Hello,

We buy for the road and waterway authorities of several regions, by open tender. Their crews still mow banks too steep for a tractor with hand tools. We want a remote-controlled tracked slope mower with a flail head, about 250 a year.

It must work on slopes of up to 55 degrees in any direction, cut 1,300 mm wide through grass, brambles and woody growth, and travel at 4 and 7 km/h. Cutting height must be adjustable from 50 to 70 mm at least. In winter the same carrier handles pallets: 300 kg on 80 kg forks, with the load 400 mm ahead of the tool's mounting face. One person must be able to change tools by hand.

With the tool off, the carrier must pass our 1.5 m maintenance gates. Complete, it must fit a trailer bed of 3.0 by 1.7 m and weigh no more than 1,600 kg with full tanks. It should mow for four hours without refuelling or recharging. Engine and hydraulic oil, if there is any, must be checked and topped up without tools.

If the radio link drops or anyone presses stop, all drives must stop and the machine must stay where it is on the slope. Guards follow ISO 13857, thrown objects EN ISO 4254-12, and any engine Stage V.

Tenders are decided largely on price: we aim for 60,000 euros with the head. Wearing parts such as bearings and belts must be available under standard designations for ten years.

We assume you are equipped like others in your trade: machining, sheet and tube work, welding, painting and plating in reach, with suppliers for iron and aluminium castings, forgings, pressings, extrusions, gears, and moulded plastics and rubber.

Kind regards,
Central Purchasing, Roads and Waterways

# The design

## What 55 degrees asks for

I plan for 1,360 kg. Straight up the bank that pulls 1,360 × 9.81 × sin 55° = 10.9 kN. On a sprocket pitch radius of 172 mm, each track needs 940 N m.

The other hard cases:

- **Forks:** 380 kg × 9.81 × 0.86 m from the lift pivot is 3,200 N m, about 3,300 with the lift frame.
- **Stump:** one track at its peak of 1,800 N m pushes a skid with 10.5 kN.
- **Tipping:** I estimate the centre of gravity at 350 mm high, so the stance decides the layout.

## Narrow at the gate, wide on the bank

| Choice | Options | Outcome |
|---|---|---|
| Stance | Fixed, 1,280 mm over the tracks | Lugs bear 612 mm from the middle: tips at 60°, too near 55° |
| | Fixed, 1,630 mm | Fails the 1.5 m gate |
| | **Sliding, 175 mm a side** | Passes closed; tips at 66° open, 63° with the head lifted |
| Energy | Battery: 4 h × 19 kW = 76 kWh, over 500 kg | Replaces 210 kg of engine and fuel: about 1,660 kg, too heavy |
| | **Diesel, hydrostatic drives** | Within 1,600 kg |
| Rotor drive | Motor in line with the rotor | Motor and hoses outside the head, 187 mm above ground among stumps |
| | **Motor above, toothed belt** | Motor inboard at 420 mm |
| Oil tank | Behind the cooler | Its 213 mm leaves under 70 mm of the trailer's length |
| | **Above the pumps** | Adds no length |

Two 90 × 6 mm box beams a side slide in 110 × 6 mm sleeves across the hull, on acetal pads with shims that take up the tubes' tolerance. With all the weight on one extended track, 13.3 kN × 330 mm over two beams gives about 45 MPa.

## Force against need

| Axis | Needs | Has |
|---|---|---|
| Track, each | 940 N m | 1,000 rated, 1,800 peak |
| Lift | 3,300 N m | 4,900 at its weakest, 8° down, at 140 bar |
| Widening, each | 6.7 kN, half the weight scuffing at friction 1 | 12.3 kN pulling |
| Tensioner | 21 kN, backing at peak torque | holds to 30 kN, then yields to a stone |
| Flap | about 30 N m | 108 N m shut |
| Rotor | set by the growth | 58 N m, 84 peak |

An 18 cm³ motor at 140 bar gives 40 N m; through 30:1 and losses, that is the 1,000 N m. A 12 cm³ pump at 3,000 rpm drives it at 4.3 km/h before leakage. Switched to 10 cm³, it reaches 7.8. The reducer's output runs in two main bearings.

The idler uses 22205 roller bearings, rated 44 kN static each, because the tensioner can load the pair with 30 kN.

## A head that follows the ground

The head rolls 13° each way on a 90 mm pin and rides on a rear roller while the lift floats. The stump case bends the pin by 10.5 kN × 0.68 m = 7.1 kN m: 99 MPa. A folded liner closes the shell's rear corner into a box against twist.

Two pins locate the tool plate on the hitch, hand levers clamp it, and spring clips secure the pins. Flat-face couplers join all five hoses, the rotor motor's case drain too, which would need a spanner without one. Rows of holes in the head's sides and the skids give cuts of about 43, 67 and 89 mm.

## Rotor

The 21 cm³ motor takes 55 l/min and turns at 2,620 rpm. Pulleys of 48 and 42 teeth raise that to 2,990. Blade tips at 142 mm radius then run at 45 m/s. Twenty-two pairs of swinging blades are spread round the tube so that their pulls cancel. The right bearing locates the rotor; the left one floats 5 mm each way.

## Pieces and processes

At 250 a year, and at this price, I choose cut and folded plate, which needs no press tools. Castings are kept for the rollers.

| Pieces | Material | Process | What it asks of the shape |
|---|---|---|---|
| Hull, track frames, guard, head | S355 | laser, fold, weld, powder-coat | flat blanks, open bends |
| Hoops; beams, sleeves | S355 box tube | mandrel bending; sawing | one bend radius; square ends |
| Hood, roof, covers | DC01, 2 to 3 mm | laser, fold or roll | facets and single curves |
| Track rollers, 3,000 a year | ductile iron | sand casting, turning | round, both treads in one piece |
| Sprockets, blades | 450 HB wear steel | laser; blades bent and ground | flat profiles |
| Axles; ram pins | C45; 42CrMo4 | turning | plain diameters |
| Lift and roll bushes | phosphor bronze | turned from cast tube | grease hole |
| Oil tank | S235 | laser, fold, weld | wrapped sheet, flat ends |
| Fuel tank | HDPE | rotational moulding | even 5 mm wall, large radii |
| Tail pipe | stainless 304 | mandrel bending | one bend |

Bought: engine, pumps, travel drives, rams, valves, tracks, cooler and all electronics but the relay board. Bearings are 6205, 22205, 2207 and UCF207; the rotor belt is HTD 8M.

## Hoses, leads and the stop

Travel hoses run inside the tub and loop out through edged slots, with slack for the widening. The rotor's hoses arch to the head in one sleeve; the flap's hang in another. The hydraulic return runs low along the right wall, away from the exhaust.

The stop button and the radio receiver each release two relays in series. These feed every pump and valve solenoid and the engine's run signal. Without current the pumps centre and the brake valve vents, so the spring brakes close. Holding at 55° takes 940 / 30 = 31 N m at each motor shaft, or 37 at 1,600 kg; the supplier has yet to confirm the brake's rating.

## Assembly and service

The hull is welded and coated first. Engine, tanks and valves go in from above, then the lift. The complete track units slide in from the sides, the tracks go on with the idlers drawn back, and covers and head come last.

A roof lid on quarter-turn catches uncovers the engine's oil filler; dipstick and filters are reached past the opening's left edge. Hydraulic oil goes in through the hood's neck; its sight glass is under the hood, which has rubber latches. The sprocket is a bolted ring, so it changes without removing the drive.

## Check against the brief

The changes asked for below are not yet in the model that follows, and all of them hold up its release.

| Target | Verdict |
|---|---|
| 250 a year | the processes need no press tools; welding and assembly hours, for about one machine a working day, are to be worked out |
| 55° | torque not shown at 1,360 kg, as 940 of 1,000 N m leaves 6% for the winch's mass and for rolling resistance, which may draw on the peak; missed at the 1,600 kg allowed, which asks for 1,106, so the winch must make up the rest; grip missed at the friction of 1 taken above, as holding needs tan 55° = 1.43: a winch anchored uphill must haul as well as hold, for 1,600 × 9.81 × sin 55° = 12.9 kN, its rope clear of the knives whichever way the machine faces; tipping missed nose downhill with the head lifted, at about 51°, until the tracks are longer; grip and tipping to be tested |
| 1,300 mm cut | met: the outer blades span 1,301 mm at a knife pitch of 58.5 mm, where 58.2 would leave 1,295; they pass the rear roller's brackets by 5 mm; how thick a stem 58 N m cuts is to be tested |
| 4 and 7 km/h | not shown under load: 4.3 km/h leaves 7% for leakage and 7.8 leaves 10%; to be measured, and the pump's 12 cm³ raised if short |
| Cut 50 to 70 mm | met, about 43 to 89 in three steps |
| 300 kg on forks | lift torque met, 3,300 of 4,900 N m at 8° down; tipping met on level ground, 380 kg × 0.725 m = 276 kg m against about 1,200 × 0.615 = 738, but the slope allowed with a pallet is to be worked out; the forks aren't in the model yet; hitch and forks to be tested |
| Tool change by hand | pins, levers and the couplers on all five hoses need no tool; one person lining up the 160 kg head, and joining couplers against trapped pressure, is still to be tried; the case drain's back pressure is still to be checked against the motor's shaft seal, and its coupler must be joined before the rotor runs, as a shut drain bursts that seal |
| 1.5 m gate | met, 1,280 mm |
| Trailer 3.0 × 1.7 m | about 2,720 × 1,472 mm over belt guard and skids as drawn; the winch and the head's move ahead must stay within the 280 mm of length left |
| 1,600 kg | 1,360 kg as drawn; the winch and the longer tracks must stay within the 240 kg left |
| Four hours | to be tested; 28 l at 5.7 l/h gives 4.9 |
| Oil checks without tools | no tool needed; reach to the dipstick, 48 mm beside the roof's opening, to be tested |
| Stop and hold | circuit provided; the rotor is braked by its own oil loop, in under a second by the sum below; hold missed at 55°, where locked tracks slide at a friction of 1: the winch must hold with the current cut; stopping and holding to be tested |
| ISO 13857 | the fan guard's 6 mm slots just keep the 10 mm asked (17 mm to the blades less 7 mm of engine movement); a spoke along each edge of the split between its halves leaves 1 mm there, where bare wire ends would leave 5.4 mm at the rim; whole machine to be tested |
| EN ISO 4254-12 | flap and curtains fitted; to be tested |
| Stage V | the bought engine has a particulate filter; its type approval must be in hand before release |
| Standard wearing parts | designations met; ten-year supply to be agreed |
| 60,000 euros | not costed, and the winch adds to it; folded plate and catalogue units serve it |

Trade-offs I accept, except where a change is asked for:

- Full rotor power and 4 km/h up 55° together exceed the engine's 27.5 kW, so the operator slows down.
- With the tracks out, each runs about 164 mm outside the cut and flattens standing grass.
- Nose uphill, the track's rear contact gives only about 58° if the weight sits midships; the head ahead helps. Nose downhill, the head's 160 kg, lifted by the full 30°, brings the weight about 135 mm forward and 45 mm up, which leaves about 51°. Both are under the 60° rejected above, so the tracks must reach further at both ends, as far as a worked-out centre of gravity asks with the head down, lifted and off; turning gets heavier. Even 60° takes about 200 of the 235 mm between tracks and skids, so the head must move ahead too.
- The rotor has no brake of its own. The stop centres its pump, which shuts the closed loop, and the motor brakes against its 290 bar relief valves: I estimate 0.2 kg m², so 0.2 × 313 rad/s / 84 N m = 0.75 s. Stopping time and belt load are to be tested.
- Nothing measures track speed, so the operator trims drift.

design.py (build123d, millimetres) builds the pieces and their assembly, and ends with product, the parts list, where each made piece names the folder of its shop programs. Part 1 of 8:

FILE: design.py
"""Radio-controlled tracked slope mower with a 1,300 mm flail head. x runs aft, y to the right, z up."""

import math
from functools import cache

from build123d import *


SIDES = LEFT, RIGHT = (-1, 1)
FORE, AFT, PORT, STARBOARD, DOWN, UP = (-1, 0, 0), (1, 0, 0), (0, -1, 0), (0, 1, 0), (0, 0, -1), (0, 0, 1)
CUT = Mode.SUBTRACT
S235, S355, DC01, C45 = "mild steel S235", "structural steel S355", "steel DC01", "steel C45"
CRMO, HARDOX, STAINLESS, BRONZE, IRON, ACETAL = "alloy steel 42CrMo4", "wear steel 450 HB", "stainless steel 304", "phosphor bronze", "ductile iron", "acetal (POM)"

# Fasteners, by thread diameter: class 8.8; those without a lock nut go in with threadlocker
PITCH = {3: 0.5, 4: 0.7, 5: 0.8, 6: 1, 8: 1.25, 10: 1.5, 12: 1.75, 14: 2, 16: 2, 20: 2.5}
CLEAR = {3: 3.4, 4: 4.5, 5: 5.5, 6: 6.6, 8: 9, 10: 11, 12: 13.5, 14: 15.5, 16: 17.5, 20: 22}  # ISO 273, medium
HEX_HEAD = {6: (10, 4), 8: (13, 5.3), 10: (16, 6.4), 12: (18, 7.5), 14: (21, 8.8), 16: (24, 10), 20: (30, 12.5)}  # across flats, height
CAP_HEAD = {3: (5.5, 2.5), 4: (7, 3), 5: (8.5, 4), 6: (10, 5), 8: (13, 6), 10: (16, 8), 12: (18, 10)}  # diameter, key
BUTTON_HEAD = {4: (7.6, 2.2, 2.5), 5: (9.5, 2.75, 3), 6: (10.5, 3.3, 4), 8: (14, 4.4, 5)}  # diameter, height, key
LOCK_NUT = {6: (5.2, 7), 8: (6.8, 9.2), 10: (8.4, 11.4), 12: (10.8, 14.4), 16: (14.8, 19.6)}  # height of hexagon, of all
WELD_NUT = {8: (13, 24, 19), 10: (17, 8, 11)}  # across flats, height, grams: a long nut DIN 6334, a weld nut DIN 929
CLINCH_NUT = {4: (5.4, 7.9, 2), 5: (6.4, 8.7, 2), 6: (8.7, 11, 4)}  # shank, body, height
WASHER = {8: (8.4, 16, 1.6), 10: (10.5, 20, 2), 12: (13, 24, 2.5), 16: (17, 30, 3)}  # bore, outside, thickness
SUNK_HEAD, NIPPLE_THREAD, GREASE_HOLE = {6: 13.44}, 8, 4  # ISO 10642; grease nipples are M8
RAM_PIN, CLEVIS_PIN, PIN_PLAY, PIN_THREAD, PIN_WASHER = (20, 43), (16, 52), 0.3, 18, (10.5, 30, 2.5)  # diameter and grip; the washer is ISO 7093

# Running gear. Places are (x, z); widths count from the middle of the track.
TRACK_Y, TRACK_WIDTH, LINKS = 500, 280, 47  # rubber track 280 x 72 x 47
CARCASS, CORD_DEPTH = 20, 12
LUG = [(-4, -58, 35), (55, -30, 35), (88, -6, 35), (112, -1, 33), (139, 0, 5)]  # across, along, height
HORN_GAP, HORN_WIDTH, HORN_HEIGHT, POCKET_DEPTH = 32, 16, 24, 16
IDLER, IDLER_D = (-615, 190), 270
SPROCKET, SPROCKET_D, SPROCKET_TEETH, TOOTH_HEIGHT, WHEEL_PLATE = (553, 215), 320, 15, 14, 25
ROLLER_PITCH, ROLLER_Z, ROLLER_D, UPPER_D = 220, 130, 150, 124
LOWER_ROLLERS = [(ROLLER_PITCH * (k - 1.5), ROLLER_Z) for k in range(4)]
UPPER_ROLLERS = [(-283, 358), (258, 435)]
TRACK_WHEELS = [(SPROCKET, SPROCKET_D / 2), (IDLER, IDLER_D / 2), *((c, UPPER_D / 2) for c in UPPER_ROLLERS)]
ROLLER_HALF, WAIST_HALF, WAIST_D, ROLLER_BORE = 65, 35, 52, 36  # the waist runs 6 under the tension ram
AXLE_D, SHOULDER_D, BEARING_D, BEARING_WIDTH, BEARING_AT = 25, 32, 52, 15, 48  # bearings 6205-2RS
BEARING_RINGS, AXLE_THREAD = (33.6, 34), 30
IDLER_BEARING = 23  # sealed spherical roller bearings 22205, 44 kN static each, for the 30 kN at which the tensioner yields
SHIM, SHIM_RING = 1.5, (17, 36)  # each side of a stack that goes into a welded fork; packed to the gap, 0 to 3
FRAME_HALF, FRAME_WALL, FRAME_TOP, FRAME_RADIUS = 98, 6, 275, 12
FRAME_INSIDE = FRAME_HALF - FRAME_WALL
FRAME_SIDE = [(-644, FRAME_TOP + 1), (-644, 255), (-667, 232, 20), (-667, 145, 30), (-630, 112, 40), (-580, 102, 60), (362, 102, 40),
              (400, 140, 40), (400, 205, 40), (358, 255), (358, FRAME_TOP + 1)]
IDLER_GAP_END, IDLER_GAP_HALF = -420, 40
FRONT_PEAK = [(-414, 252), (-204, 252), (-204, 268), (-262, 402, 26), (-300, 402, 26), (-340, 320, 80), (-414, 276)]
REAR_PEAK = [(90, 252), (360, 252), (418, 372, 10), (296, 440, 60), (258, 482, 30), (94, 276)]
PEAK_STAY, PEAK_SLOTS, RAIL_SLOT_X = ((368, 290), (402, 360)), [(187, 348), (322, 365)], -577
WINDOW, WINDOW_SIZE, WINDOW_SCREWS = (-75, 226), (100, 36), 128
GUIDE, GUIDE_BOLTS = (-563, -451, 74, 140), [(-537, 122), (-477, 122)]
EYES = [((-446, 184), 32), ((290, 198), -8)]  # place, lean
RAIL_X, RAIL_SECTION = (-640, -412), (20, 12)
YOKE_INSIDE, YOKE_ARM, YOKE_HEIGHT, YOKE_X, YOKE_BACK = 71, 20, 60, (-650, -467), 25
RAIL_OFFSET = (YOKE_HEIGHT + RAIL_SECTION[1] + 1) / 2
YOKE_SCREWS = [(s * (YOKE_INSIDE + YOKE_ARM / 2), IDLER[1] + dz) for s in SIDES for dz in (-15, 15)]
BULKHEAD_X, BULKHEAD, TENSION_BOLTS, LOCK_VALVE = -226, 15, 84, 40
TENSION_STROKE, TAKE_UP = 40, 25  # back, to yield or to change the track; forward, as the track stretches
MOTOR_PLATE, DRIVE_PILOT, DRIVE_BOLTS, DRIVE_FLANGE = 25, 170, 198, 14
DRIVE_FACE = -FRAME_HALF - MOTOR_PLATE
MOTOR_FACE, MOTOR_PORT_Z, RELEASE_PORT = DRIVE_FACE - DRIVE_FLANGE, -109, (80, -20)
DRIVE_RATIO, HUB_FACE, HUB_PILOT, HUB_BOLTS = 30, 106, 76, 136
DRUM_D, DRUM_WALL, DRUM_COVER = 203, 8, 14
WHEEL_FLANGE, SPROCKET_FLANGE, SPROCKET_BOLTS = 158, (262, 15), (236, 8)  # the drive's flange; the drum's, inside the track's horns; pitch circle and bolts
BEAMS_X, BEAM_Z, BEAM, BEAM_WALL, BEAM_END, WIDENING = (-240, 210), 190, 90, 6, 27, 175
SHOE_CAP, GUSSET, GUSSET_Z = 4, 12, 231
WEAR_PAD, PAD_RELIEF, PAD_SHIM, SLIDE_PLAY = (64, 8, 20), (12, 3), 1.5, 0.5  # across, thick, along the beam; the relief passes a tube's seam
FRAME_Y = TRACK_Y - FRAME_HALF
WIDEN_X, WIDEN_PIN_Y, WIDEN_LUG = 20, 372, 15
BULKHEADS_X = (BULKHEAD_X, WIDEN_X - BULKHEAD / 2, BEAMS_X[1] - BULKHEAD / 2)

# Hull
TUB_HALF, TUB_WALL, BELLY_Z, BELLY_WALL = 225, 8, 124, 6
TUB_INSIDE = TUB_HALF - TUB_WALL
SHELF_Z, DECK_Z, DECK_WALL = 440, 520, 8
SHELF_TOP, DECK_TOP, FLOOR_Z = SHELF_Z + DECK_WALL, DECK_Z + DECK_WALL, BELLY_Z + BELLY_WALL
NOSE = [(-756, 604), (-778, 436), (-726, 436)]
BELLY = [(-735, 436), (-735, 205), (-675, BELLY_Z), (745, BELLY_Z), (790, 230), (790, SHELF_Z)]
SLEEVE, SLEEVE_WALL, SLEEVE_HALF, SLEEVE_NIPPLE = 110, 6, 345, 285
COLLAR, COLLAR_WALL, COLLAR_BOLTS, RETAINER = 146, WEAR_PAD[2], [(u, v) for u in (-61, 61) for v in (-61, 61)], 5
SLEEVE_BORE, QUARTERS = SLEEVE - 2 * SLEEVE_WALL, range(0, 360, 90)
MOUTH_PAD, SHOE_PAD = (BEAM + SLIDE_PLAY) / 2, (SLEEVE_BORE - SLIDE_PLAY) / 2  # the pads' sliding faces, from the beam's axis
SUMP_X, SUMP_HATCH, SUMP_COVER, SUMP_SCREWS = 385, 130, 4, [(u, v) for u in (-78, 78) for v in (-60, 60)]
DRAINS = [(x, s * 197) for x in (-630, -100, 705) for s in SIDES]
HOOP_X, HOOP_WIDTH, HOOP_DEPTH, HOOP_WALL, HOOP_HALF, HOOP_RADIUS = -190, 60, 30, 3, 332, 160
MID_HOOP_TOP, REAR_HOOP_X, REAR_HOOP_HEIGHT, REAR_LEAN = 992, 590, 626, 5
BAY_X = HOOP_X + HOOP_WIDTH
REAR_FRAME = Pos(REAR_HOOP_X, 0, SHELF_TOP + HOOP_WIDTH * math.sin(math.radians(REAR_LEAN))) * Rot(0, REAR_LEAN, 0)
FLANK_FROM, FLANK_TO, FLANK_WALL = (-690, TUB_HALF), (HOOP_X, 306), 8
FLANK = [(0, 405), (50, 405), (130, 482), (300, 490), (330, 514), (470, 470), (506, 452), (506, 642), (0, 612)]  # along the flank, z
FLANK_BOLTS = [(14, 573), (14, 468), (14, 420), (296, 506), (490, 482), (490, 570)]
COUPLERS, COUPLER_BOLTS = (385, 608), 84
LATCH_AT, LATCH_Z, KEEPER_Z = 470, 612, 712
WALL_HALF, WALL, BAND, BAND_HEIGHT = 322, 8, 6, 72
SILL = ((BAY_X, 643), (520, 610))  # the engine covers' lower edge
COVER_SCREWS_X, SERVICE_BOLTS = (-105, 32, 76, 440), [(-99, 548), (478, 520), (-99, 472), (478, 472)]
ROOF_FROM, ROOF_SLOPE, ROOF_SCREW_Y = (BAY_X, 988), 5.55, 70
ROOF_FRAME = Pos(ROOF_FROM[0], 0, ROOF_FROM[1]) * Rot(0, -ROOF_SLOPE, 0)
ROOF_LENGTH, ROOF_WALL, SKIN, AERIAL_AT = 779, 3, 2, (64, 100)
HOOP_STAY = [(488, 586, 6), (516, 586, 6), (524, 612, 6), (612, 590, 6), (612, 562, 6), (646, 562, 6), (652, 614, 8), (492, 650, 8)]
STAY_BOLTS, STAY_WALL, STAY_NUT, HOOP_EYE = [(502, 598), (632, 602), (629, 576)], 6, 14, (14, 155)  # the eye: aft of the hoop's front face, y
RETURN_HOSE, DRAIN_HOSE, SUCTION_HOSE, COOLANT_HOSE, FUEL_HOSE, INTAKE_HOSE = (16, 24), (12, 18), (32, 42), (28, 36), (6, 11), (56, 64)  # bore, which is its tails' size, and outside
HOSE_CLIPS, CLIP_Z, CLIP_RISE = (40, 250, 460), 565, 22
LIFT_PIVOT, LIFT_RAM_BASE, ARM_Y, ARM_WALL = (-480, 250), (-300, 440), 285, 20
HOOD_PIVOT, HOOD_OPEN, HOOD_STOP, STOP_D = (-734, 584), 75, (-709, 574), 10
MOUNTS = [(x, s * 258) for s in SIDES for x in (-50, 400)]
COOLER_FEET = [(x, s * 255) for s in SIDES for x in (785, 835)]
OIL_TANK_BOLTS, TRAY_BOLTS = [(x, s * 245) for s in SIDES for x in (-395, -225)], [(x, s * 203) for s in SIDES for x in (-672, -645)]
WIDEN_BOLTS, STRAP_X, BATTERY_X, PAD = 80, -400, 668, 12
FUEL_PADS = [(STRAP_X, s * 203) for s in SIDES]
ISOLATOR, BATTERY_DOOR, DOOR_BOLTS = (175, 370), (124, 252), [(s * 138, z) for s in SIDES for z in (285, 410)]  # y, z in the tail
DOUBLER, LIFT_BOSS, RAM_BOSS = 15, 70, 55
HOSE_SLOTS = {"Travel": ((250, 325), 150, 80), "Tension": ((-95, 290), 90, 36), "Lift": ((-565, 465), 130, 54)}  # place, length, width
FUSE_AT, START_AT, FUSE_SCREWS = (110, 250), (255, 268), (-44, 44)

# Radiator guard, in its own frame: aft of the rear hoop, and up along it
GUARD_FRAME = REAR_FRAME * Pos(HOOP_WIDTH + 6, 0, 0)
GUARD_HALF, GUARD_WALL, GUARD_DEPTH, GUARD_TOP = 319, 4, 274, 578
GUARD_SIDE = [(0, 86, 10), (134, -13, 20), (GUARD_DEPTH, 12), (GUARD_DEPTH, GUARD_TOP), (0, GUARD_TOP + 6, 10)]
BOWS_Z, BOW_WALL, BOW_BULGE = (16, 216, 381, GUARD_TOP - 8), 8, 66
GUARD_BARS = [(GUARD_DEPTH + a, y) for y, a in ((0, 50), (-85, 50), (85, 50), (-170, 48), (170, 48), (-255, 27), (255, 27))]
GUARD_RIBS_Y, GUARD_PIVOT, GUARD_TUBE, GUARD_LOCK = [80 * k for k in range(-3, 4)], (32, 612), (40, 556), (16, 112)
GUARD_TAB, GUARD_PLAY, GUARD_OPEN, GRILLE_WALL = 12, 3, 90, 3
GUARD_ARM, GUARD_RIB = 8, 6  # a hinge rib floats on a clamped bush, 1.5 clear of arm and washer
GUARD_VENTS = [(66, 245, 462, 524), (66, 245, 384, 446), (50, 245, 292, 356), (50, 245, 208, 274), (50, 245, 120, 186), (78, 172, 62, 102)]  # each row's field: from, to, low, high
VENT_PITCH, VENT_LEAN, VENT_WIDTH = 24, 55, 7
GUARD_SCREWS, GUARD_LIP = [(100, 548), (128, 548), (132, 26), (152, 26)], [(8, 82), (134, -11), (205, 2)]
SHOULDER, SHOULDER_THREAD, STRUT_SHOULDER, LOCK_SHOULDER = 10, 13, 12, 10  # ISO 7379 with M8
STRUT_FOOT, STRUT_HEAD, STRUT_EYE = (GUARD_LOCK[0], 180), (44, 470), STRUT_SHOULDER - 1  # gas springs, on the hoop and on the guard
TAB_FACE = GUARD_HALF - GUARD_WALL - GUARD_PLAY - GUARD_TAB

# Hood: its outer face through two sections (y, z), whose facets run parallel
HOOD_REAR_X, HOOD_FRONT_X, HOOD_TAPER = -193, -655, 0.36
HOOD_REAR = [(318, 850), (297, 914), (252, 960), (190, 986)]
HOOD_FRONT_CREASE = (247, 770)
HOOD_SILL = ((-756, 615), (HOOD_REAR_X, 647))
HOOD_FACE = (HOOD_SILL[0], (-652, 805))  # the nose slopes through these
HOOD_RADIUS, FRONT_WALL, EAR_WALL = 10, 3, 4
NECK_X, NECK_D, NECK_HEIGHT = -268, 100, 34
SPINE_HALF, SPINE_HEIGHT, SPINE_FROM, SPINE_TO = 62, 13, -625, -316
LAMPS, LAMP_SIZE, LAMP_STUDS = [(s * 145, 196) for s in SIDES], (84, 26, 14), 56  # on the nose: y, up from its lower edge
NOSE_SCREWS = [(s * y, h) for s in SIDES for y, h in ((190, 24), (70, 200))]
HATCH_X, HATCH_Z, HATCH_SIZE, HATCH_WALL = -532, 698, (228, 102), 3
HATCH_RADIUS = 6
HINGES, HINGE_AXIS, HINGE_SCREWS, KNOB = (-86, 86), (54, 9), [(u, v) for v in (68, 32) for u in (-9, 9)], (0, -27)

# Engine covers, in the roof's frame
COVER_HALF, COVER_RADIUS, COVER_LIP, COVER_SEAM = WALL_HALF + SKIN, 152, 138, 55
LIP_SCREWS, LIP_SCREW_Y = (25, 160, 215, 480, 745), 155
ROOF_SCREWS = [(a, s * ROOF_SCREW_Y) for a in (18, ROOF_LENGTH - 24) for s in SIDES]
ROOF_SLOTS, SLOT_Y, ROOF_SPINE = [52 + 24 * k for k in range(29)], (48, 122), (40, 10)  # along the roof; from, to; half width, height over the lid
LID_AXIS, LID_HALF, LID_OPEN, LID_FITTINGS_Y, CATCH_X = (186, 6), COVER_LIP - 2, 100, 102, 655
LID_HINGE_SCREWS, CATCH_SCREWS = [(24, s * 11) for s in SIDES], [(-34, s * 7) for s in SIDES]
ROOF_OPENING = (LID_AXIS[0] + 10, CATCH_X + 14, 126)
COVER_NOTCH = [(520, 700, 20), (520, 865, 15)]
STOP_BUTTON = (140, 760)  # on the right side

# Air cleaner pod: its inner face
POD_TIP = ((16, -COVER_HALF, 755), (16, -COVER_HALF, 828))  # lower and upper corner
POD_KNEE, POD_SHOULDER = ((68, -420, 735), (68, -420, 832)), ((235, -553, 722), (235, -553, 847))
POD_RIM, POD_BACK = ((88, -330, 684), (70, -330, 890)), -COVER_HALF - SKIN
POD_CHAMFER_Y, POD_END, POD_NOTCH, POD_FLOOR = -490, 452, (192, 402), POD_RIM[0][2]
POD_BOLTS, POD_TAB_BOLTS = [(x, 703) for x in (166, 317, 426)], [(-3, z) for z in (772, 811)]
CLEANER, CLEANER_D, CLEANER_X, PRECLEANER = (-432, 800), 146, (225, 572), (296, -478)
INTAKE_X = 555
CLEANER_BOLTS = [(x, CLEANER[0]) for x in (262, 372)]

# Lift and hitch
LIFT_RANGE, LIFT_RAM_PIN, BUSH_D, EYE_BUSH_D, ARM_END, ARM_EAR = (-8, 30), (-730, 320), 42, 26, 44, 26
HITCH_X, HITCH_WALL, HITCH_Z, EAR_TOP = -925, 15, (178, 338), 224
CROSS_TUBE, HITCH_BOLT, HITCH_PINS, HITCH_LOCKS = (-875, 220), (-884, 198), [(s * 160, 300) for s in SIDES], [(s * 246, 304) for s in SIDES]
EAR_Y, HITCH_CROWN = ARM_Y + ARM_WALL / 2 + SHIM, 382
HITCH_SCREW_Z, HITCH_THREAD, CATCH_AT, CATCH_WIRE = 248, 20, HITCH_WALL + 6, 3.5
TOOL_X, TOOL_WALL, TOOL_HALF = HITCH_X - HITCH_WALL, 25, 265
ROLL_Z, ROLL_RANGE, ROLL_PIN, ROLL_PEGS, PEG_D = 290, 13, 90, 96, 24
ROLL_BUSH, ROLL_HOUSING, ROLL_GROOVE, ROLL_FILLET, ROLL_NIPPLE, HITCH_BOSS = 104, 128, 12, 7, 40, (26, 56)
LIFT_RAM, FLAP_RAM = (60, 50, 25), (40, 32, 20)  # outside, bore, rod
LIFT_TUBE, ROLL_THREAD = (60, 80, 5), 37
LIFT_PORTS, FLAP_PORTS = (48, 175), (40, 184)

# Flail head
HEAD_HALF, HEAD_WALL, SHELL_WALL = 672, 6, 4
HEAD_INSIDE = HEAD_HALF - HEAD_WALL
ROTOR, MOTOR, REAR_ROLLER, FLAP_PIVOT = (-1297, 187), (-1150, 420), (-1118, 51), (-1447, 320)
HEAD_BACK, HEAD_TOP, BACK_WALL = -1056, 355, 25
SHELL = [(-1026, 158), (HEAD_BACK, 188), (HEAD_BACK, 248), (-1232, HEAD_TOP), (-1330, HEAD_TOP), (-1445, 295)]
HEAD_SIDE = [(-1622, 279, 10), (-1622, 205, 40), (-1543, 72, 140), (-1300, 36, 300), (-1086, 36, 30), (-1050, 66, 20)]
SIDE_TOP = [(-1050, 253, 10), (-1235, 362, 40), (-1302, 396, 25), (-1344, 368, 20), (-1400, 322, 60)]
TOWER_TOP = [(-1050, 650, 95), (-1340, 358, 60), (-1410, 320, 60)]
TOWER_GUSSET, GUSSET_OFFSET = (130, 50), 80  # length and foot; to each side of the belt's middle line
LINER_WALL, LINER_KNEE, LINER_REACH = 3, (-1127, 215), 145  # the reach is up the shell's slope
RUNNER = [(-1628, 196), (-1545, 62, 150), (-1300, 12, 400), (-1092, 12, 50), (-1040, 62)]
SKID_TOP = [(-1046, 86, 10), (-1078, 78, 10), (-1135, 46, 120), (-1240, 46, 300), (-1400, 126, 300), (-1580, 228, 30), (-1618, 222, 14)]
SKID_BOLTS, SKID_PIVOT, BRACKET_BOLTS = [(-1562, 146), (-1392, 70)], (-1064, 68), [(-1242, 86), (-1183, 98)]
SKID_STEP, ROLLER_STEP = 3, 9
BRACKET_SPARE = (50, 24)  # the bracket's hole for the middle setting: radius, degrees over the first
RUNNER_WIDTH, SIDE_SCREW, RAM_PAD, HINGE_BUSH = 30, (-1576, 234), 6, (12.5, 16, 9)
ROTOR_SLOT, SLOT_SCREWS = 46, [(ROTOR[0] + s * 34, z) for s in SIDES for z in (56, 119)]
SIDE_RIB = [(-1076, 104), (-1208, 305, 50), (-1382, 312, 50), (-1497, 217)]
HOUSING_RING, FLANGE_RING, MOTOR_RING = (72, 4, 45), (130, 4, 45), (106.4, 2, 148)  # pitch circle, bolts, angle: the flange is a UCF207, the motor's SAE A
RIBS_Y, RIB_WALL = (-606, -205, 205, 606), 8
FLAP_LUG = 6  # each lug floats on its clamped bush, 1.5 clear of rib and washer
BOX_FRONT, BOX_HALF = (-1222, 321), 135
FLAP = [(-1449, 299), (-1675, 238), (-1645, 150)]
FLAP_HALF, FLAP_RANGE, FLAP_RAM_BASE, FLAP_RAM_PIN = 658, 70, (-1066, 417), (-1537, 352)
BASE_BOLTS, FLAP_BOLTS_AT, RAM_GAP, FLAP_DOUBLER, ROLLER_BRACKET = (-1138, -1092), (58, 102), 42, 10, 10
FLAP_EYE = RAM_GAP - 2  # the ram's two eyes float further than the flap does, so the rod takes no side load
CURTAIN, CLAMP, CURTAIN_BOLTS = 5, (26, 4), [200 * k for k in range(-3, 4)]
ROTOR_D, ROTOR_WALL, ROTOR_HALF, JOURNAL, PLUG = 114.3, 6, 655, 35, 40
JOURNAL_FIT, JOURNAL_STOCK = JOURNAL + 0.01, 0.4  # k5; the stock is a side's, for grinding
WEIGHT_RADIUS, WEIGHT_ANGLE, WEIGHT_WALL = 69, 70, 12
KNIVES, KNIFE_PITCH, KNIFE_RADIUS = 22, 58.5, 82
KNIFE_TURNS = (0, 9, 17, 6, 13, 2, 16, 4, 12, 20, 7, 18, 10, 3, 14, 21, 8, 19, 11, 1, 15, 5)  # in 22nds of a turn: their pulls cancel as a force and as a couple
BLADE, BLADE_WIDTH, BLADE_SHANK, BLADE_WING, BLADE_ANGLE = 5, 40, 32, 43, 50
BLADE_EDGE, BLADE_LAND, BLADE_BEVEL = 31, 1, 30
MOTOR_PILOT, BELT_SET, HOUSING_THREAD, KEY = 83, 10, 17, (10, 8, 28, 5)  # parallel key DIN 6885: width, height, length, depth in the shaft
LUG_GAP, LUG_WALL, KNIFE_BUSH = 12, 8, (12.5, 18, 12)  # the bolt clamps the bush between the lugs; the blades swing on it
HOUSING_DEPTH, ROTOR_BEARING = 66, (35, 63, 72, 23)  # 2207: bore, spherical race, outside, width
END_FLOAT = 5  # each way, for the left bearing's outer ring; the right bearing alone locates the rotor
LEFT_SEAT = HEAD_INSIDE - HOUSING_DEPTH + END_FLOAT + 1
LEFT_END = LEFT_SEAT + ROTOR_BEARING[3]
PULLEY_Y, PULLEY_WIDTH, PULLEYS, BELT_WALL = 720, 34, (120.9, 105.6), 3.4  # HTD 8M, 48 and 42 teeth
INSERT_AT, INSERT_WIDTH, SHAFT_END, END_THREAD, END_WASHER = HEAD_HALF + 1, 43, PULLEY_Y + PULLEY_WIDTH - 0.5, 26, (48, 5)  # end bolts clamp the pulleys
MOTOR_LENGTH, MOTOR_PORTS, ELBOW, ELBOW_TILT, ELBOW_TURN = 122, [(-24, 24), (22, 14), (-24, -24)], (34, 92), 22, 58
MOTOR_FLANGE, MOTOR_HOLE, MOTOR_NECK = 16, 11.1, 30  # SAE A, with plain holes; the neck leaves room for the nuts
GUARD_RADII, GUARD_DEEP, GUARD_POSTS = (88, 90), 100, (0.38, 0.56)
ROLLER_TUBE, ROLLER_TUBE_HALF = (101.6, 4), 636

# Engine, pumps and cooling
CRANK_Z, FLYWHEEL_FACE, HOUSING_D, HOUSING_PILOT, HOUSING_PCD = 420, -90, 356, 314.3, 333.4  # SAE 5
PUMP_PLATE, PUMP_PILOT, PUMP_BOLTS, COUPLING_PCD = 20, 101.6, 146, 200  # SAE B
PUMP_FACE, FLYWHEEL_X = FLYWHEEL_FACE - PUMP_PLATE, -60
SERVOS, SPEED_VALVE, BRAKE_VALVE = (64, 176, 310), 120, 240
PILOT_PORTS, BRAKE_PORT, TRAVEL_PORTS, TOOL_PORTS = ((205, 25), (180, 25)), (155, 25), ((142, 122), (76, 92)), (-22, 28)
MOUNT_HEIGHT, FOOT = 35, 10
FAN_Z, ALTERNATOR, V_BELT_X, V_BELT = 705, (200, 630), 552, (13, 8)
V_WHEELS = [((0, CRANK_Z), 60), ((0, FAN_Z), 55), (ALTERNATOR, 30)]
SHIELD_X, SHIELD_POSTS, GEAR_CASE_FACE = (543, 573), [(-88, 540), (85, 600)], 535
SHIELD = [(-105, 480), (-105, 785), (70, 785), (262, 690), (262, 560), (150, 480)]
FAN_FACE, FAN_X, FAN_D, FAN_BOLTS, FAN_BLADES, FAN_ROOM = 580, 700, 410, 56, 7, 16  # the mounts let the fan stray 7 at most, in any direction
BASKET_DEPTH, BASKET_PITCH, BASKET_FEET = 57, 8, (237, (30, 150, 210, 330))  # slots of 6, which ISO 13857 wants 10 from the blades
BASKET_RADII, UNION = range(38 + FAN_ROOM, 223, BASKET_PITCH), (24, 48)  # the union's diameter, and its end behind the blades' middle
FAN_PIPE, FAN_PIPE_AT, FAN_PIPE_Y, PIPE_STAY = (8, 1.5), (756, FAN_Z + 62), (62, 256), (14, 4)  # tube and wall; x, z; its ends; the flat bar over it
COOLER_X, COOLER_HALF, COOLER_Z, COOLER_PAD, PAD_SIZE = (770, 850), 278, (SHELF_TOP + 8, 960), 8, (84, 44, 5)
SHROUD_X, SHROUD_HALF, SHROUD_SCREWS = 708, 238, [(s * 258, z) for s in SIDES for z in (520, 890)]
STUB_END, STUBS = SHROUD_X - 40, {"coolant in": (-196, 902, COOLANT_HOSE[0]), "coolant out": (-196, 508, COOLANT_HOSE[0]),
                                  "oil in": (152, 508, RETURN_HOSE[0]), "oil out": (206, 508, RETURN_HOSE[0])}  # y, z, diameter
TAIL_LEGS = (168, 220)
OIL_FILTER, DIPSTICK, INJECTION = (300, -210), (230, -174), (350, -160, 560)
FUEL_FILTER, FILTER_FLANGE, FILTER_BOLTS = (150, -218, 850), 48, [(s * 38, 18) for s in SIDES]  # the underside of its head; to the engine's bracket; x, z
FILTER, FILTER_X, TAIL_PIPE = (140, 835), (20, 400), (45, 1.5, 90)  # particulate filter; pipe, wall, radius

# Tanks, valves and battery
FUEL_X, FUEL_HALF, FUEL_TOP, FUEL_WALL, FUEL_NECK = (BELLY[0][0] + BELLY_WALL, -314), 184, 335, 5, (-660, 118)  # 28 litres
FUEL_NECK_D, FUEL_NECK_HEIGHT, FUEL_SWAGE, FUEL_SWAGES_X = 80, 240, 40, (-570, -465)
SENDER_AT, SENDER_HOLE, SENDER_D, PICK_UP, PICK_UP_AT = (-517, 118), 34, 26, (24, 40), (-380, -120)
FEED_INLET, FEED_OUTLET, FILTER_TAILS = (-38, 0, 44), (0, 0, 76), (46, 0, 6)
FUEL_MOUTH, NECK_PITCH, NECK_TURNS, NECK_BEAD, NECK_THREAD_AT = 60, 8, 1.5, 2.5, -21  # a round thread, moulded across the parting
OIL_X, OIL_HALF, OIL_TOP, OIL_WALL, OIL_FLOOR = (-412, -199), 225, (838, 914), 3, 5
OIL_SEAM, SUCTION, SUCTION_THREAD, OIL_BORE, SOCKET, TAIL = 800, (-330, -150), 33, 25, 20, (44, 46)  # port M33 x 2, ISO 9974
RETURN_AT, RETURN_BOWL, RETURN_BOLTS, RETURN_INLET, TANK_DOUBLER = (110, -120), 62, (-44, 44), (-60, 0, 24), 6  # on the tank's top, from the filler
DOWN_PIPE = (28, 24, 315)  # outside, bore, and its end under the tank's top: 30 over the floor, and under the oil on a slope of 55 degrees
OIL_PORTS = {"drain": (130, 553), "glass": (130, 770), "sender": (30, 700), "pump case": (-24, 610), "motor case": (130, 660)}  # y, z on the tank's front
PORT_SOCKET, DRAIN_TAIL = (20, 32, 12), (34, 22)  # ports M20 x 1.5; a case drain's elbow: the reach of its tail, and its height
FILLER_SCREWS, BUFFERS, BUFFER_D = (72, 3), [(-10, s * 80) for s in SIDES], 30
TRAY_X, TRAY_WALL, VALVE_AT, VALVE_BOLTS = (-712, -435), 8, (-610, 8), [(u, v) for u in (-78, 78) for v in (-30, 30)]
TRAY_TOP = DECK_TOP + TRAY_WALL
VALVE_SECTIONS, VALVE_COILS, VALVE_ROW, VALVE_DROP, WIDEN_PORTS = (-52, -26, 0, 26, 52), [(u, v) for u in (-51, -17, 17, 51) for v in (-28, 0, 28)], 12, 16, (-105, -30)
VALVE_SIDE_PORTS = {"return": (52, 66, 46), "fan": (24, 56, 26)}
BATTERY, LEDGE, POSTS = (175, 207, 190), (5, 10.5), (58, 78, 186)  # EN 50342 L1, over its lid, with B13 ledges
BATTERY_Z, BATTERY_SHELF, FOOT_CLAMP = BATTERY_DOOR[1], 8, (24, 17)
COUPLER_LINES, COUPLER_OUT = (-28, 28), 32
DRAIN_COUPLER = (-28, 74, 0.7)  # y, z, and its size against the other two
COUPLER = [(0, -66), (22, -66), (22, -54), (38, -54), (38, -32), (40, -30), (40, 26), (34, 30), (34, 44), (37, 44), (37, 76), (26, 80), (26, 96), (20, 112), (20, 150), (0, 150)]

# Electrics
BOX_X, BOX_Y, BOX_TOP, BOX_WALL = (-622, -446), (-201, -110), 765, 2
BOX_RIM, GASKET_FREE, GASKET, LEAD = 19, 3, 2, 6  # the gasket is closed-cell foam, squeezed by a third
BOX_MIDDLE = sum(BOX_X) / 2
BOX_BOLTS = [(BOX_MIDDLE + s * 55, -150) for s in SIDES]
LID_SCREWS = [(BOX_MIDDLE + u, z) for z in (TRAY_TOP + 10, (TRAY_TOP + BOX_TOP) / 2, BOX_TOP - 10) for u in (-80, 0, 80) if u or abs(2 * z - TRAY_TOP - BOX_TOP) > 1]
DISPLAY, KEY_AT, DISPLAY_SCREWS = (BOX_MIDDLE + 30, HATCH_Z), (BOX_MIDDLE - 55, HATCH_Z), [(u, v) for u in (-35, 35) for v in (-25, 25)]  # side by side behind the hatch
BOARD, BOARD_Z, BOARD_HOLES, STANDOFF = (130, 90, 1.6), 605, [(u, v) for u in (-59, 59) for v in (-39, 39)], 8
CONTROLLER_Z, CONTROLLER_SCREWS, RECEIVER_SCREWS = 700, [(u, v) for u in (-62, 62) for v in (-35, 35)], [(u, -150) for u in (-50, 50)]
BOARD_PLUGS = {"valves": (-42, -35), "lamps": (-54, -8), "controller": (-52, 14), "receiver": (-38, 35), "display": (-8, 35), "key": (14, 35), "supply": (42, -35), "engine": (52, 10), "stop": (42, 35)}
SUPPLY_PEG, SUPPLY_PEG_D = (BOARD_PLUGS["supply"][0] + 5.3, BOARD_PLUGS["supply"][1] - 5.6), 1.8  # the polarising peg of a Molex Mega-Fit header
BOX_GLANDS = [(-150, z) for z in (565, 595, 625, 655)]


# ---------------------------------------------------------------- Sketches and features


def line(points, closed=False):
    """A line through corners (u, v), or (u, v, radius) where they are rounded."""
    spots, turns = [Vector(*p[:2]) for p in points], []
    for k, (corner, p) in enumerate(zip(spots, points)):
        if len(p) < 3 or not p[2]:
            turns.append([corner])
            continue
        back, on = (spots[k - 1] - corner).normalized(), (spots[(k + 1) % len(spots)] - corner).normalized()
        half = math.radians(back.get_angle(on)) / 2
        reach, sag = p[2] / math.tan(half), p[2] / math.sin(half) - p[2]
        turns.append([corner + back * reach, corner + (back + on).normalized() * sag, corner + on * reach])
    edges = []
    for k, turn in enumerate(turns):
        following = turns[(k + 1) % len(turns)][0]
        if len(turn) == 3:
            edges.append(Edge.make_three_point_arc(*turn))
        if (closed or k + 1 < len(turns)) and (following - turn[-1]).length > 1e-6:
            edges.append(Edge.make_line(turn[-1], following))
    return Wire(edges)


def shape(points):
    """The face inside such a line."""
    face = Face(line(points, closed=True))
    return face if face.normal_at().Z > 0 else -face


def oblong(u0, u1, v0, v1, radius=0):
    return [(u0, v0, radius), (u1, v0, radius), (u1, v1, radius), (u0, v1, radius)]


def both_halves(half):
    """An outline from its half on the +u side."""
    return [*half, *((-p[0], *p[1:]) for p in reversed(half) if p[0])]


def polar(centre, radius, degrees):
    return centre[0] + radius * math.cos(math.radians(degrees)), centre[1] + radius * math.sin(math.radians(degrees))


def ring(diameter, count, start=0, centre=(0, 0)):
    """Places on a pitch circle."""
    return [polar(centre, diameter / 2, start + 360 * k / count) for k in range(count)]


def heading(a, b):
    return math.degrees(math.atan2(b[1] - a[1], b[0] - a[0]))


def on_line(a, b, u):
    """v where the straight line through a and b reaches u."""
    return a[1] + (b[1] - a[1]) * (u - a[0]) / (b[0] - a[0])


def strip(points, thickness, radius):
    """The section of a bent sheet: points lie on one face, the metal to their left. A third figure is that bend's own inside radius."""
    spots, near, far = [Vector(*p[:2]) for p in points], [], []
    ways = [(b - a).normalized() for a, b in zip(spots, spots[1:])]
    for k, (spot, p) in enumerate(zip(spots, points)):
        before, after = ways[max(k - 1, 0)], ways[min(k, len(ways) - 1)]
        across = spot + Vector(0, 0, 1).cross(before + after) * (thickness / (1 + before.dot(after)))
        inside, turn = p[2] if len(p) > 2 else radius, before.cross(after).Z
        radii = (0, 0) if abs(turn) < 1e-9 else (inside + thickness, inside)[:: 1 if turn > 0 else -1]
        near.append((spot.X, spot.Y, radii[0]))
        far.append((across.X, across.Y, radii[1]))
    return shape(near + far[::-1])


def folded(facets, thickness, radius, inward):
    """Sheet folded from flat facets, given by their corners (x, y, z[, radius]) on one face; facets that meet along an edge are joined by a bend.
    The metal lies on the side of the first facet that looks toward inward."""
    facets = [list(f) for f in facets]
    rim = lambda i: [(Vector(*a[:3]), Vector(*b[:3])) for a, b in zip(facets[i], facets[i][1:] + facets[i][:1])]
    normal = lambda i: sum((a.cross(b) for a, b in rim(i)), Vector()).normalized()

    def seams(i, j):
        for m, (a, b) in enumerate(rim(i)):
            way = (b - a).normalized()
            for n, ends in enumerate(rim(j)):
                low, high = sorted((e - a).dot(way) for e in ends)
                if all((e - a).cross(way).length < 0.01 for e in ends) and min(high, (b - a).length) - max(low, 0) > 1:
                    yield i, m, j, n, (ends[1] - ends[0]).dot(way) > 0

    if normal(0).dot(Vector(inward)) > 0:
        facets[0].reverse()
    bends, setback = [], {}
    for j in range(1, len(facets)):
        i, *_, same_way = next(s for i in range(j) for s in seams(i, j))
        if same_way:
            facets[j].reverse()
        _, m, _, n, _ = next(seams(i, j))
        way = (rim(i)[m][1] - rim(i)[m][0]).normalized()
        angle = math.degrees(math.atan2(normal(i).cross(normal(j)).dot(way), normal(i).dot(normal(j))))
        face_radius = radius + thickness if angle > 0 else radius
        setback[i, m] = setback[j, n] = face_radius * math.tan(math.radians(abs(angle)) / 2)
        bends.append((i, m, j, n, way, angle, face_radius))

    solids, corners = [], []
    for i, facet in enumerate(facets):
        ways = [(b - a).normalized() for a, b in rim(i)]
        corners.append([a + (ways[k] * setback.get((i, (k - 1) % len(ways)), 0) - ways[k - 1] * setback.get((i, k), 0)) / ways[k - 1].cross(ways[k]).dot(normal(i))
                        for k, (a, _) in enumerate(rim(i))])
        plane = Plane(corners[i][0], ways[0], normal(i))
        flat = [(*tuple(plane.to_local_coords(c))[:2], *p[3:]) for c, p in zip(corners[i], facet)]
        solids.append(Solid.extrude(plane * shape(flat), normal(i) * -thickness))
    for i, m, j, n, way, angle, face_radius in bends:
        start = corners[i][m]
        ends = [corners[i][(m + 1) % len(corners[i])], corners[j][n], corners[j][(n + 1) % len(corners[j])]]
        a, b = start + way * max(0, (ends[2] - start).dot(way)), start + way * min((e - start).dot(way) for e in ends[:2])
        cut_face = Face(Wire.make_polygon([a, b, b - normal(i) * thickness, a - normal(i) * thickness]))
        solids.append(Solid.revolve(cut_face, abs(angle), Axis(a - normal(i) * math.copysign(face_radius, angle), way * math.copysign(1, angle))))
    return solids[0].fuse(*solids[1:], tol=1e-4)


def side_view(y):
    """A sketch plane in (x, z); extrusions from it run to the left."""
    return Plane.XZ.offset(-y)


def end_view(x):
    """A sketch plane in (y, z); extrusions from it run aft."""
    return Plane.YZ.offset(x)


def top_view(z):
    """A sketch plane in (x, y); extrusions from it run up."""
    return Plane.XY.offset(z)


def holes(diameter, *places):
    """Round holes in the sketch at hand."""
    with Locations(*places):
        Circle(diameter / 2, mode=CUT)


def slots(length, width, degrees, *places, mode=CUT):
    """Round-ended slots in the sketch at hand."""
    with Locations(*places):
        SlotOverall(length, width, rotation=degrees, mode=mode)


def drilled(diameter, depth, way, *places):
    """Holes from places, along way, in the part at hand."""
    add([Solid.make_cylinder(diameter / 2, depth, Plane(p, z_dir=way)) for p in places], mode=CUT)


def blind(diameter, depth, way, *places):
    """Blind tapped holes: the thread, and the core hole with its point under it."""
    core, floor = (diameter - PITCH[diameter]) / 2, depth + 3 * PITCH[diameter]
    section = [(0, 0), (diameter / 2, 0), (diameter / 2, depth), (core, depth), (core, floor), (0, floor + core * math.tan(math.radians(20)))]
    add([Plane(p, z_dir=way) * Solid.revolve(Plane.XZ * shape(section), 360, Axis.Z) for p in places], mode=CUT)


def grease_way(length, way, place):
    """A tapped hole for a grease nipple, drilled on through to a bore."""
    drilled(8, NIPPLE_THREAD, way, place)
    drilled(8 - PITCH[8], length, way, place)


def sunk(diameter, depth, way, *places):
    """Clearance holes with countersinks for ISO 10642."""
    rim, bore = SUNK_HEAD[diameter] / 2, CLEAR[diameter] / 2
    section = [(0, 0), (rim, 0), (bore, rim - bore), (bore, depth), (0, depth)]
    add([Plane(p, z_dir=way) * Solid.revolve(Plane.XZ * shape(section), 360, Axis.Z) for p in places], mode=CUT)


def block(x0, x1, y0, y1, z0, z1, radius=0, along="z", mode=Mode.ADD):
    """A block in the part at hand, with its edges along one axis rounded."""
    (x0, x1), (y0, y1), (z0, z1) = sorted((x0, x1)), sorted((y0, y1)), sorted((z0, z1))
    plane, spans, length = {"x": (end_view(x0), (y0, y1, z0, z1), x1 - x0), "y": (side_view(y1), (x0, x1, z0, z1), y1 - y0), "z": (top_view(z0), (x0, x1, y0, y1), z1 - z0)}[along]
    extrude(plane * shape(oblong(*spans, radius)), length, mode=mode)


def boss(diameter, length, way, *places, mode=Mode.ADD):
    """Cylinders from places, along way, in the part at hand."""
    add([Solid.make_cylinder(diameter / 2, length, Plane(p, z_dir=way)) for p in places], mode=mode)


def turned(section, mode=Mode.ADD):
    """Revolves corners (diameter, z[, radius]) about z, in the part at hand."""
    revolve(Plane.XZ * shape([(p[0] / 2, *p[1:]) for p in section]), Axis.Z, mode=mode)


def sleeve(outside, bore, z0, z1, edge=0.5):
    """The section of a ring with all its edges chamfered; with no bore, of a pin."""
    rim = [(outside - 2 * edge, z0), (outside, z0 + edge), (outside, z1 - edge), (outside - 2 * edge, z1)]
    return rim + ([(bore + 2 * edge, z1), (bore, z1 - edge), (bore, z0 + edge), (bore + 2 * edge, z0)] if bore else [(0, z1), (0, z0)])


def box_section(width, height, wall):
    """Cold-formed box tube, in the sketch at hand."""
    RectangleRounded(width, height, 2 * wall)
    RectangleRounded(width - 2 * wall, height - 2 * wall, wall, mode=CUT)


def belt_run(wheels, offset=0):
    """The line of a belt over wheels (centre, radius), listed clockwise."""
    leave = [heading(a, b) + math.degrees(math.acos((ra - rb) / math.dist(a, b))) for (a, ra), (b, rb) in zip(wheels, wheels[1:] + wheels[:1])]
    edges = []
    for k, (centre, radius) in enumerate(wheels):
        wrap, (following, next_radius) = (leave[k - 1] - leave[k]) % 360, wheels[(k + 1) % len(wheels)]
        edges.append(Edge.make_three_point_arc(*(polar(centre, radius + offset, leave[k] + wrap * f) for f in (1, 0.5, 0))))
        edges.append(Edge.make_line(polar(centre, radius + offset, leave[k]), polar(following, next_radius + offset, leave[k])))
    return Wire(edges)


def belt_section(wheels, thickness):
    return -Face(belt_run(wheels, thickness), [belt_run(wheels)])


def at(point, way, across=None):
    """The place of a round piece: its origin at point, its z along way."""
    return Location(Plane(point, x_dir=across, z_dir=way))


def beside(point, y):
    """A point of the side view, at y."""
    return point[0], y, point[1]


def outward(side):
    return 0, side, 0


# ---------------------------------------------------------------- Standard parts


def shank(d, length):
    turned([(0, 0), (d, 0), (d, 0.6 - length), (d - 1.2, -length), (0, -length)])


def hexagon(flats, z0, z1, mode=Mode.ADD):
    extrude(top_view(z0) * shape(ring(flats / math.cos(math.radians(30)), 6)), z1 - z0, mode=mode)

@cache
def hex_bolt(d, length):
    """ISO 4017."""
    flats, height = HEX_HEAD[d]
    with BuildPart() as bolt:
        hexagon(flats, 0, height)
        turned([(0, 0), (flats * 1.2, 0), (flats * 1.2, height - flats * 0.06), (flats * 0.98, height), (0, height)], Mode.INTERSECT)
        shank(d, length)
    return bolt.part


@cache
def cap_screw(d, length):
    """ISO 4762."""
    head, key = CAP_HEAD[d]
    with BuildPart() as screw:
        turned([(0, 0), (head, 0), (head, d * 0.9), (head - d * 0.18, d), (0, d)])
        hexagon(key, d * 0.45, d, CUT)
        shank(d, length)
    return screw.part


@cache
def button_screw(d, length):
    """ISO 7380."""
    head, height, key = BUTTON_HEAD[d]
    with BuildPart() as screw:
        turned([(0, 0), (head, 0), (head, height * 0.3), (head * 0.75, height * 0.8), (key * 1.25, height), (0, height)])
        hexagon(key, height * 0.35, height, CUT)
        shank(d, length)
    return screw.part


@cache
def sunk_screw(d, length):
    """ISO 10642."""
    with BuildPart() as screw:
        shank(d, length)
        turned([(0, 0), (SUNK_HEAD[d], 0), (d, (d - SUNK_HEAD[d]) / 2), (0, (d - SUNK_HEAD[d]) / 2)])
        hexagon(4, -2.5, 0, CUT)
    return screw.part


@cache
def shoulder_screw(length):
    """ISO 7379; z = 0 is its shoulder."""
    with BuildPart() as screw:
        turned([(0, 0), (SHOULDER, 0), (SHOULDER, length), (16, length), (16, length + 6.4), (14.8, length + 7), (0, length + 7)])
        hexagon(5, length + 2.5, length + 7, CUT)
        shank(8, SHOULDER_THREAD)
    return screw.part


@cache
def lock_nut(d):
    """ISO 7040."""
    flats, (body, height) = HEX_HEAD[d][0], LOCK_NUT[d]
    with BuildPart() as nut:
        hexagon(flats, 0, body)
        turned([(0, body), (flats * 0.94, body), (flats * 0.8, height), (0, height)])
        drilled(d, height, UP, (0, 0, 0))
    return nut.part


@cache
def weld_nut(d):
    flats, height, _ = WELD_NUT[d]
    with BuildPart() as nut:
        hexagon(flats, 0, height)
        drilled(d, height, UP, (0, 0, 0))
    return nut.part


@cache
def clinch_nut(d):
    """Pressed into the back of a sheet."""
    neck, body, height = CLINCH_NUT[d]
    with BuildPart() as nut:
        turned([(d, -0.9), (neck, -0.9), (neck, 0), (body, 0), (body, height), (d, height)])
    return nut.part


@cache
def plain_ring(bore, outside, width):
    """A washer, or one ring of a bearing."""
    with BuildPart() as part:
        with BuildSketch():
            Circle(outside / 2)
            holes(bore, (0, 0))
        extrude(amount=width)
    return part.part


# ---------------------------------------------------------------- Hydraulic rams: bought, each a barrel and a rod along z


def ram_barrel(outside, bore, rod, z0, z1, cap=15, gland=25):
    """The tube of a ram, capped at z0, in the part at hand."""
    turned([(0, z0), (outside - 4, z0), (outside, z0 + 2), (outside, z1 - 2), (outside - 4, z1), (rod + 0.1, z1),
            (rod + 0.1, z1 - gland), (bore, z1 - gland), (bore, z0 + cap), (0, z0 + cap)])


def ram_rod(bore, rod, z0, z1, piston=25):
    """Piston and rod, in the part at hand."""
    turned([(0, z0), (bore - 0.1, z0), (bore - 0.1, z0 + piston), (rod, z0 + piston), (rod, z1), (0, z1)])


def headed_pin(diameter, grip):
    """A ram's plain pin, kept in by a washer and a bolt in its end; z = 0 lies under its head."""
    end, fit = -grip - PIN_PLAY, diameter - 0.06
    with BuildPart() as pin:
        turned([(0, end), (fit - 2, end), (fit, end + 1), (fit, 0), (diameter + 8, 0), (diameter + 8, 5), (diameter + 6, 6), (0, 6)])
        blind(10, PIN_THREAD, UP, (0, 0, end))
    return pin.part


@cache
def make_ram_pin():
    return headed_pin(*RAM_PIN)


@cache
def make_clevis_pin():
    return headed_pin(*CLEVIS_PIN)


# ---------------------------------------------------------------- Running gear


@cache
def track_cord():
    return belt_run(TRACK_WHEELS, CORD_DEPTH)


def on_track(distance):
    """The place on the track's inner face at a distance along its cords: x runs with the track, y out of the loop."""
    share = distance / track_cord().length % 1
    way = track_cord().tangent_at(share)
    return Location(Plane(track_cord().position_at(share), way, UP)) * Pos(0, -CORD_DEPTH)


@cache
def make_track():
    """Bought: rubber round forged cores, with staggered chevron lugs; the sprocket's teeth draw in the pockets between the cores."""
    pitch, lugs, horns, pockets = track_cord().length / LINKS, [], [], []
    for link in range(LINKS):
        for side in SIDES:
            ribs = [Plane.XZ * (on_track((link + side / 4) * pitch + along) * Pos(0, CARCASS, side * across)
                                * line([(-15, -3), (15, -3), (5, height), (-5, height)], closed=True)) for across, along, height in LUG]
            lugs.append(Solid.make_loft(ribs, ruled=True))
            horn = on_track((link + 0.5) * pitch) * Pos(0, 0, side * HORN_GAP / 2) * shape([(-16, 4), (16, 4), (6, -HORN_HEIGHT), (-6, -HORN_HEIGHT)])
            horns.append(Solid.extrude(Plane.XZ * horn, (0, -side * HORN_WIDTH, 0)))
        pocket = on_track(link * pitch) * Pos(0, 0, -14) * shape([(-23, -6), (23, -6), (14, POCKET_DEPTH), (-14, POCKET_DEPTH)])
        pockets.append(Solid.extrude(Plane.XZ * pocket, (0, -28, 0)))
    with BuildPart() as track:
        extrude(side_view(TRACK_WIDTH / 2) * belt_section(TRACK_WHEELS, CARCASS), TRACK_WIDTH, dir=PORT)
        add(pockets, mode=CUT, clean=False)
        add(lugs + horns, clean=False)
    return track.part


@cache
def make_track_frame():
    """A channel, open below, round the rollers and the tensioner."""
    with BuildPart() as frame:
        with BuildSketch(end_view(-700)):
            add(strip([(FRAME_HALF, 90), (FRAME_HALF, FRAME_TOP), (-FRAME_HALF, FRAME_TOP), (-FRAME_HALF, 90)], FRAME_WALL, FRAME_RADIUS))
        extrude(amount=1150)
        with BuildSketch(side_view(FRAME_HALF)):
            add(shape(FRAME_SIDE))
            holes(CLEAR[16], *LOWER_ROLLERS)
            holes(CLEAR[10], *GUIDE_BOLTS)
            holes(6, *[(WINDOW[0] + s * WINDOW_SCREWS / 2, WINDOW[1]) for s in SIDES])
            slots(*WINDOW_SIZE, 0, WINDOW)
            slots(24, 8, 0, (RAIL_SLOT_X, IDLER[1] + RAIL_OFFSET))  # for a plug weld to the upper rail
        extrude(amount=2 * FRAME_HALF, mode=Mode.INTERSECT)
        block(-720, IDLER_GAP_END, -IDLER_GAP_HALF, IDLER_GAP_HALF, FRAME_TOP - 10, FRAME_TOP, 20, mode=CUT)
    return frame.part


def peak(outline, axle, jig_slots=()):
    with BuildPart() as plate:
        with BuildSketch(side_view(FRAME_WALL / 2)):
            add(shape(outline))
            holes(CLEAR[16], axle)
            for place in jig_slots:
                slots(22, FRAME_WALL, 0, place)
        extrude(amount=FRAME_WALL)
    return plate.part


@cache
def make_front_peak():
    return peak(FRONT_PEAK, UPPER_ROLLERS[0])


@cache
def make_rear_peak():
    return peak(REAR_PEAK, UPPER_ROLLERS[1], PEAK_SLOTS)


@cache
def make_peak_stay():
    with BuildPart() as stay:
        with BuildSketch(side_view(FRAME_HALF)):
            add(strip(PEAK_STAY, FRAME_WALL, 0))
        extrude(amount=2 * FRAME_HALF)
    return stay.part


@cache
def make_tie_eye():
    """Its foot is welded to the frame; the eye leans out."""
    lean = 25
    reach, rise = 46 * math.cos(math.radians(lean)), 46 * math.sin(math.radians(lean))
    with BuildPart() as eye:
        add(folded([[(-30, 0, 0), (-30, -26, 0, 10), (0, -52, 0, 14), (30, -26, 0, 10), (30, 0, 0)],
                    [(-30, 0, 0), (30, 0, 0), (30, reach, rise, 16), (-30, reach, rise, 16)]], FRAME_WALL, FRAME_RADIUS, UP))
        with BuildSketch(Plane.XY.rotated((lean, 0, 0))):
            slots(38, 14, 0, (0, 30), mode=Mode.ADD)
        extrude(amount=FRAME_WALL, mode=CUT)
    return eye.part


@cache
def make_frame_cover():
    """Closes the window at the tension ram's hose."""
    with BuildPart() as cover:
        with BuildSketch():
            SlotOverall(WINDOW_SCREWS + 30, 62)
            holes(CLEAR[6], *[(s * WINDOW_SCREWS / 2, 0) for s in SIDES])
        extrude(amount=3)
    return cover.part


@cache
def make_track_guide():
    """Keeps the track on, between idler and first roller."""
    x0, x1, z0, z1 = GUIDE
    with BuildPart() as guide:
        with BuildSketch(side_view(5)):
            add(shape(oblong(x0, x1, z0, z1, 10)))
            slots(x1 - x0 - 22, 14, 0, ((x0 + x1) / 2, z0 + 18))
            holes(10, *GUIDE_BOLTS)
        extrude(amount=10)
    return guide.part


@cache
def make_yoke_rail():
    with BuildPart() as rail:
        with BuildSketch(end_view(RAIL_X[0])):
            Rectangle(*RAIL_SECTION)
        extrude(amount=RAIL_X[1] - RAIL_X[0])
    return rail.part


@cache
def make_bulkhead():
    """Stiffens the frame behind each beam and the widening lug; the front one carries the tension ram."""
    with BuildPart() as plate:
        with BuildSketch(end_view(0)):
            add(shape(both_halves([(FRAME_INSIDE, 150), (FRAME_INSIDE, FRAME_TOP - 22), (FRAME_INSIDE - 16, FRAME_TOP - FRAME_WALL)])))
            holes(CLEAR[10], *[(s * TENSION_BOLTS / 2, IDLER[1]) for s in SIDES])
            holes(28, (0, IDLER[1]))
        extrude(amount=BULKHEAD)
    return plate.part


@cache
def make_motor_plate():
    x, z = SPROCKET
    with BuildPart() as plate:
        with BuildSketch(side_view(MOTOR_PLATE / 2)):
            add(shape([(BEAMS_X[1] + BEAM / 2, 160), (355, 160, 10), (375, z - 120, 10), (x + 120, z - 120, 120), (x + 120, z + 120, 120), (480, z + 120, 40), (380, 250, 20), (BEAMS_X[1] + BEAM / 2, 250, 10)]))
            holes(DRIVE_PILOT + 0.1, SPROCKET)
            holes(12, *ring(DRIVE_BOLTS, 6, 0, SPROCKET))
        extrude(amount=MOTOR_PLATE)
    return plate.part


@cache
def make_slide_beam():
    """Slides between the pads at its sleeve's mouth"""
    with BuildPart() as beam:
        with BuildSketch():
            box_section(BEAM, BEAM, BEAM_WALL)
        extrude(amount=FRAME_Y - BEAM_END)
    return beam.part


def pad_pockets(near, far):
    """Four pockets for wear pads with their shims, between two distances from the beam's axis, in the sketch at hand."""
    half = WEAR_PAD[0] / 2 + 0.25
    add([Rot(0, 0, turn) * shape(oblong(-half, half, near, far)) for turn in QUARTERS], mode=CUT)
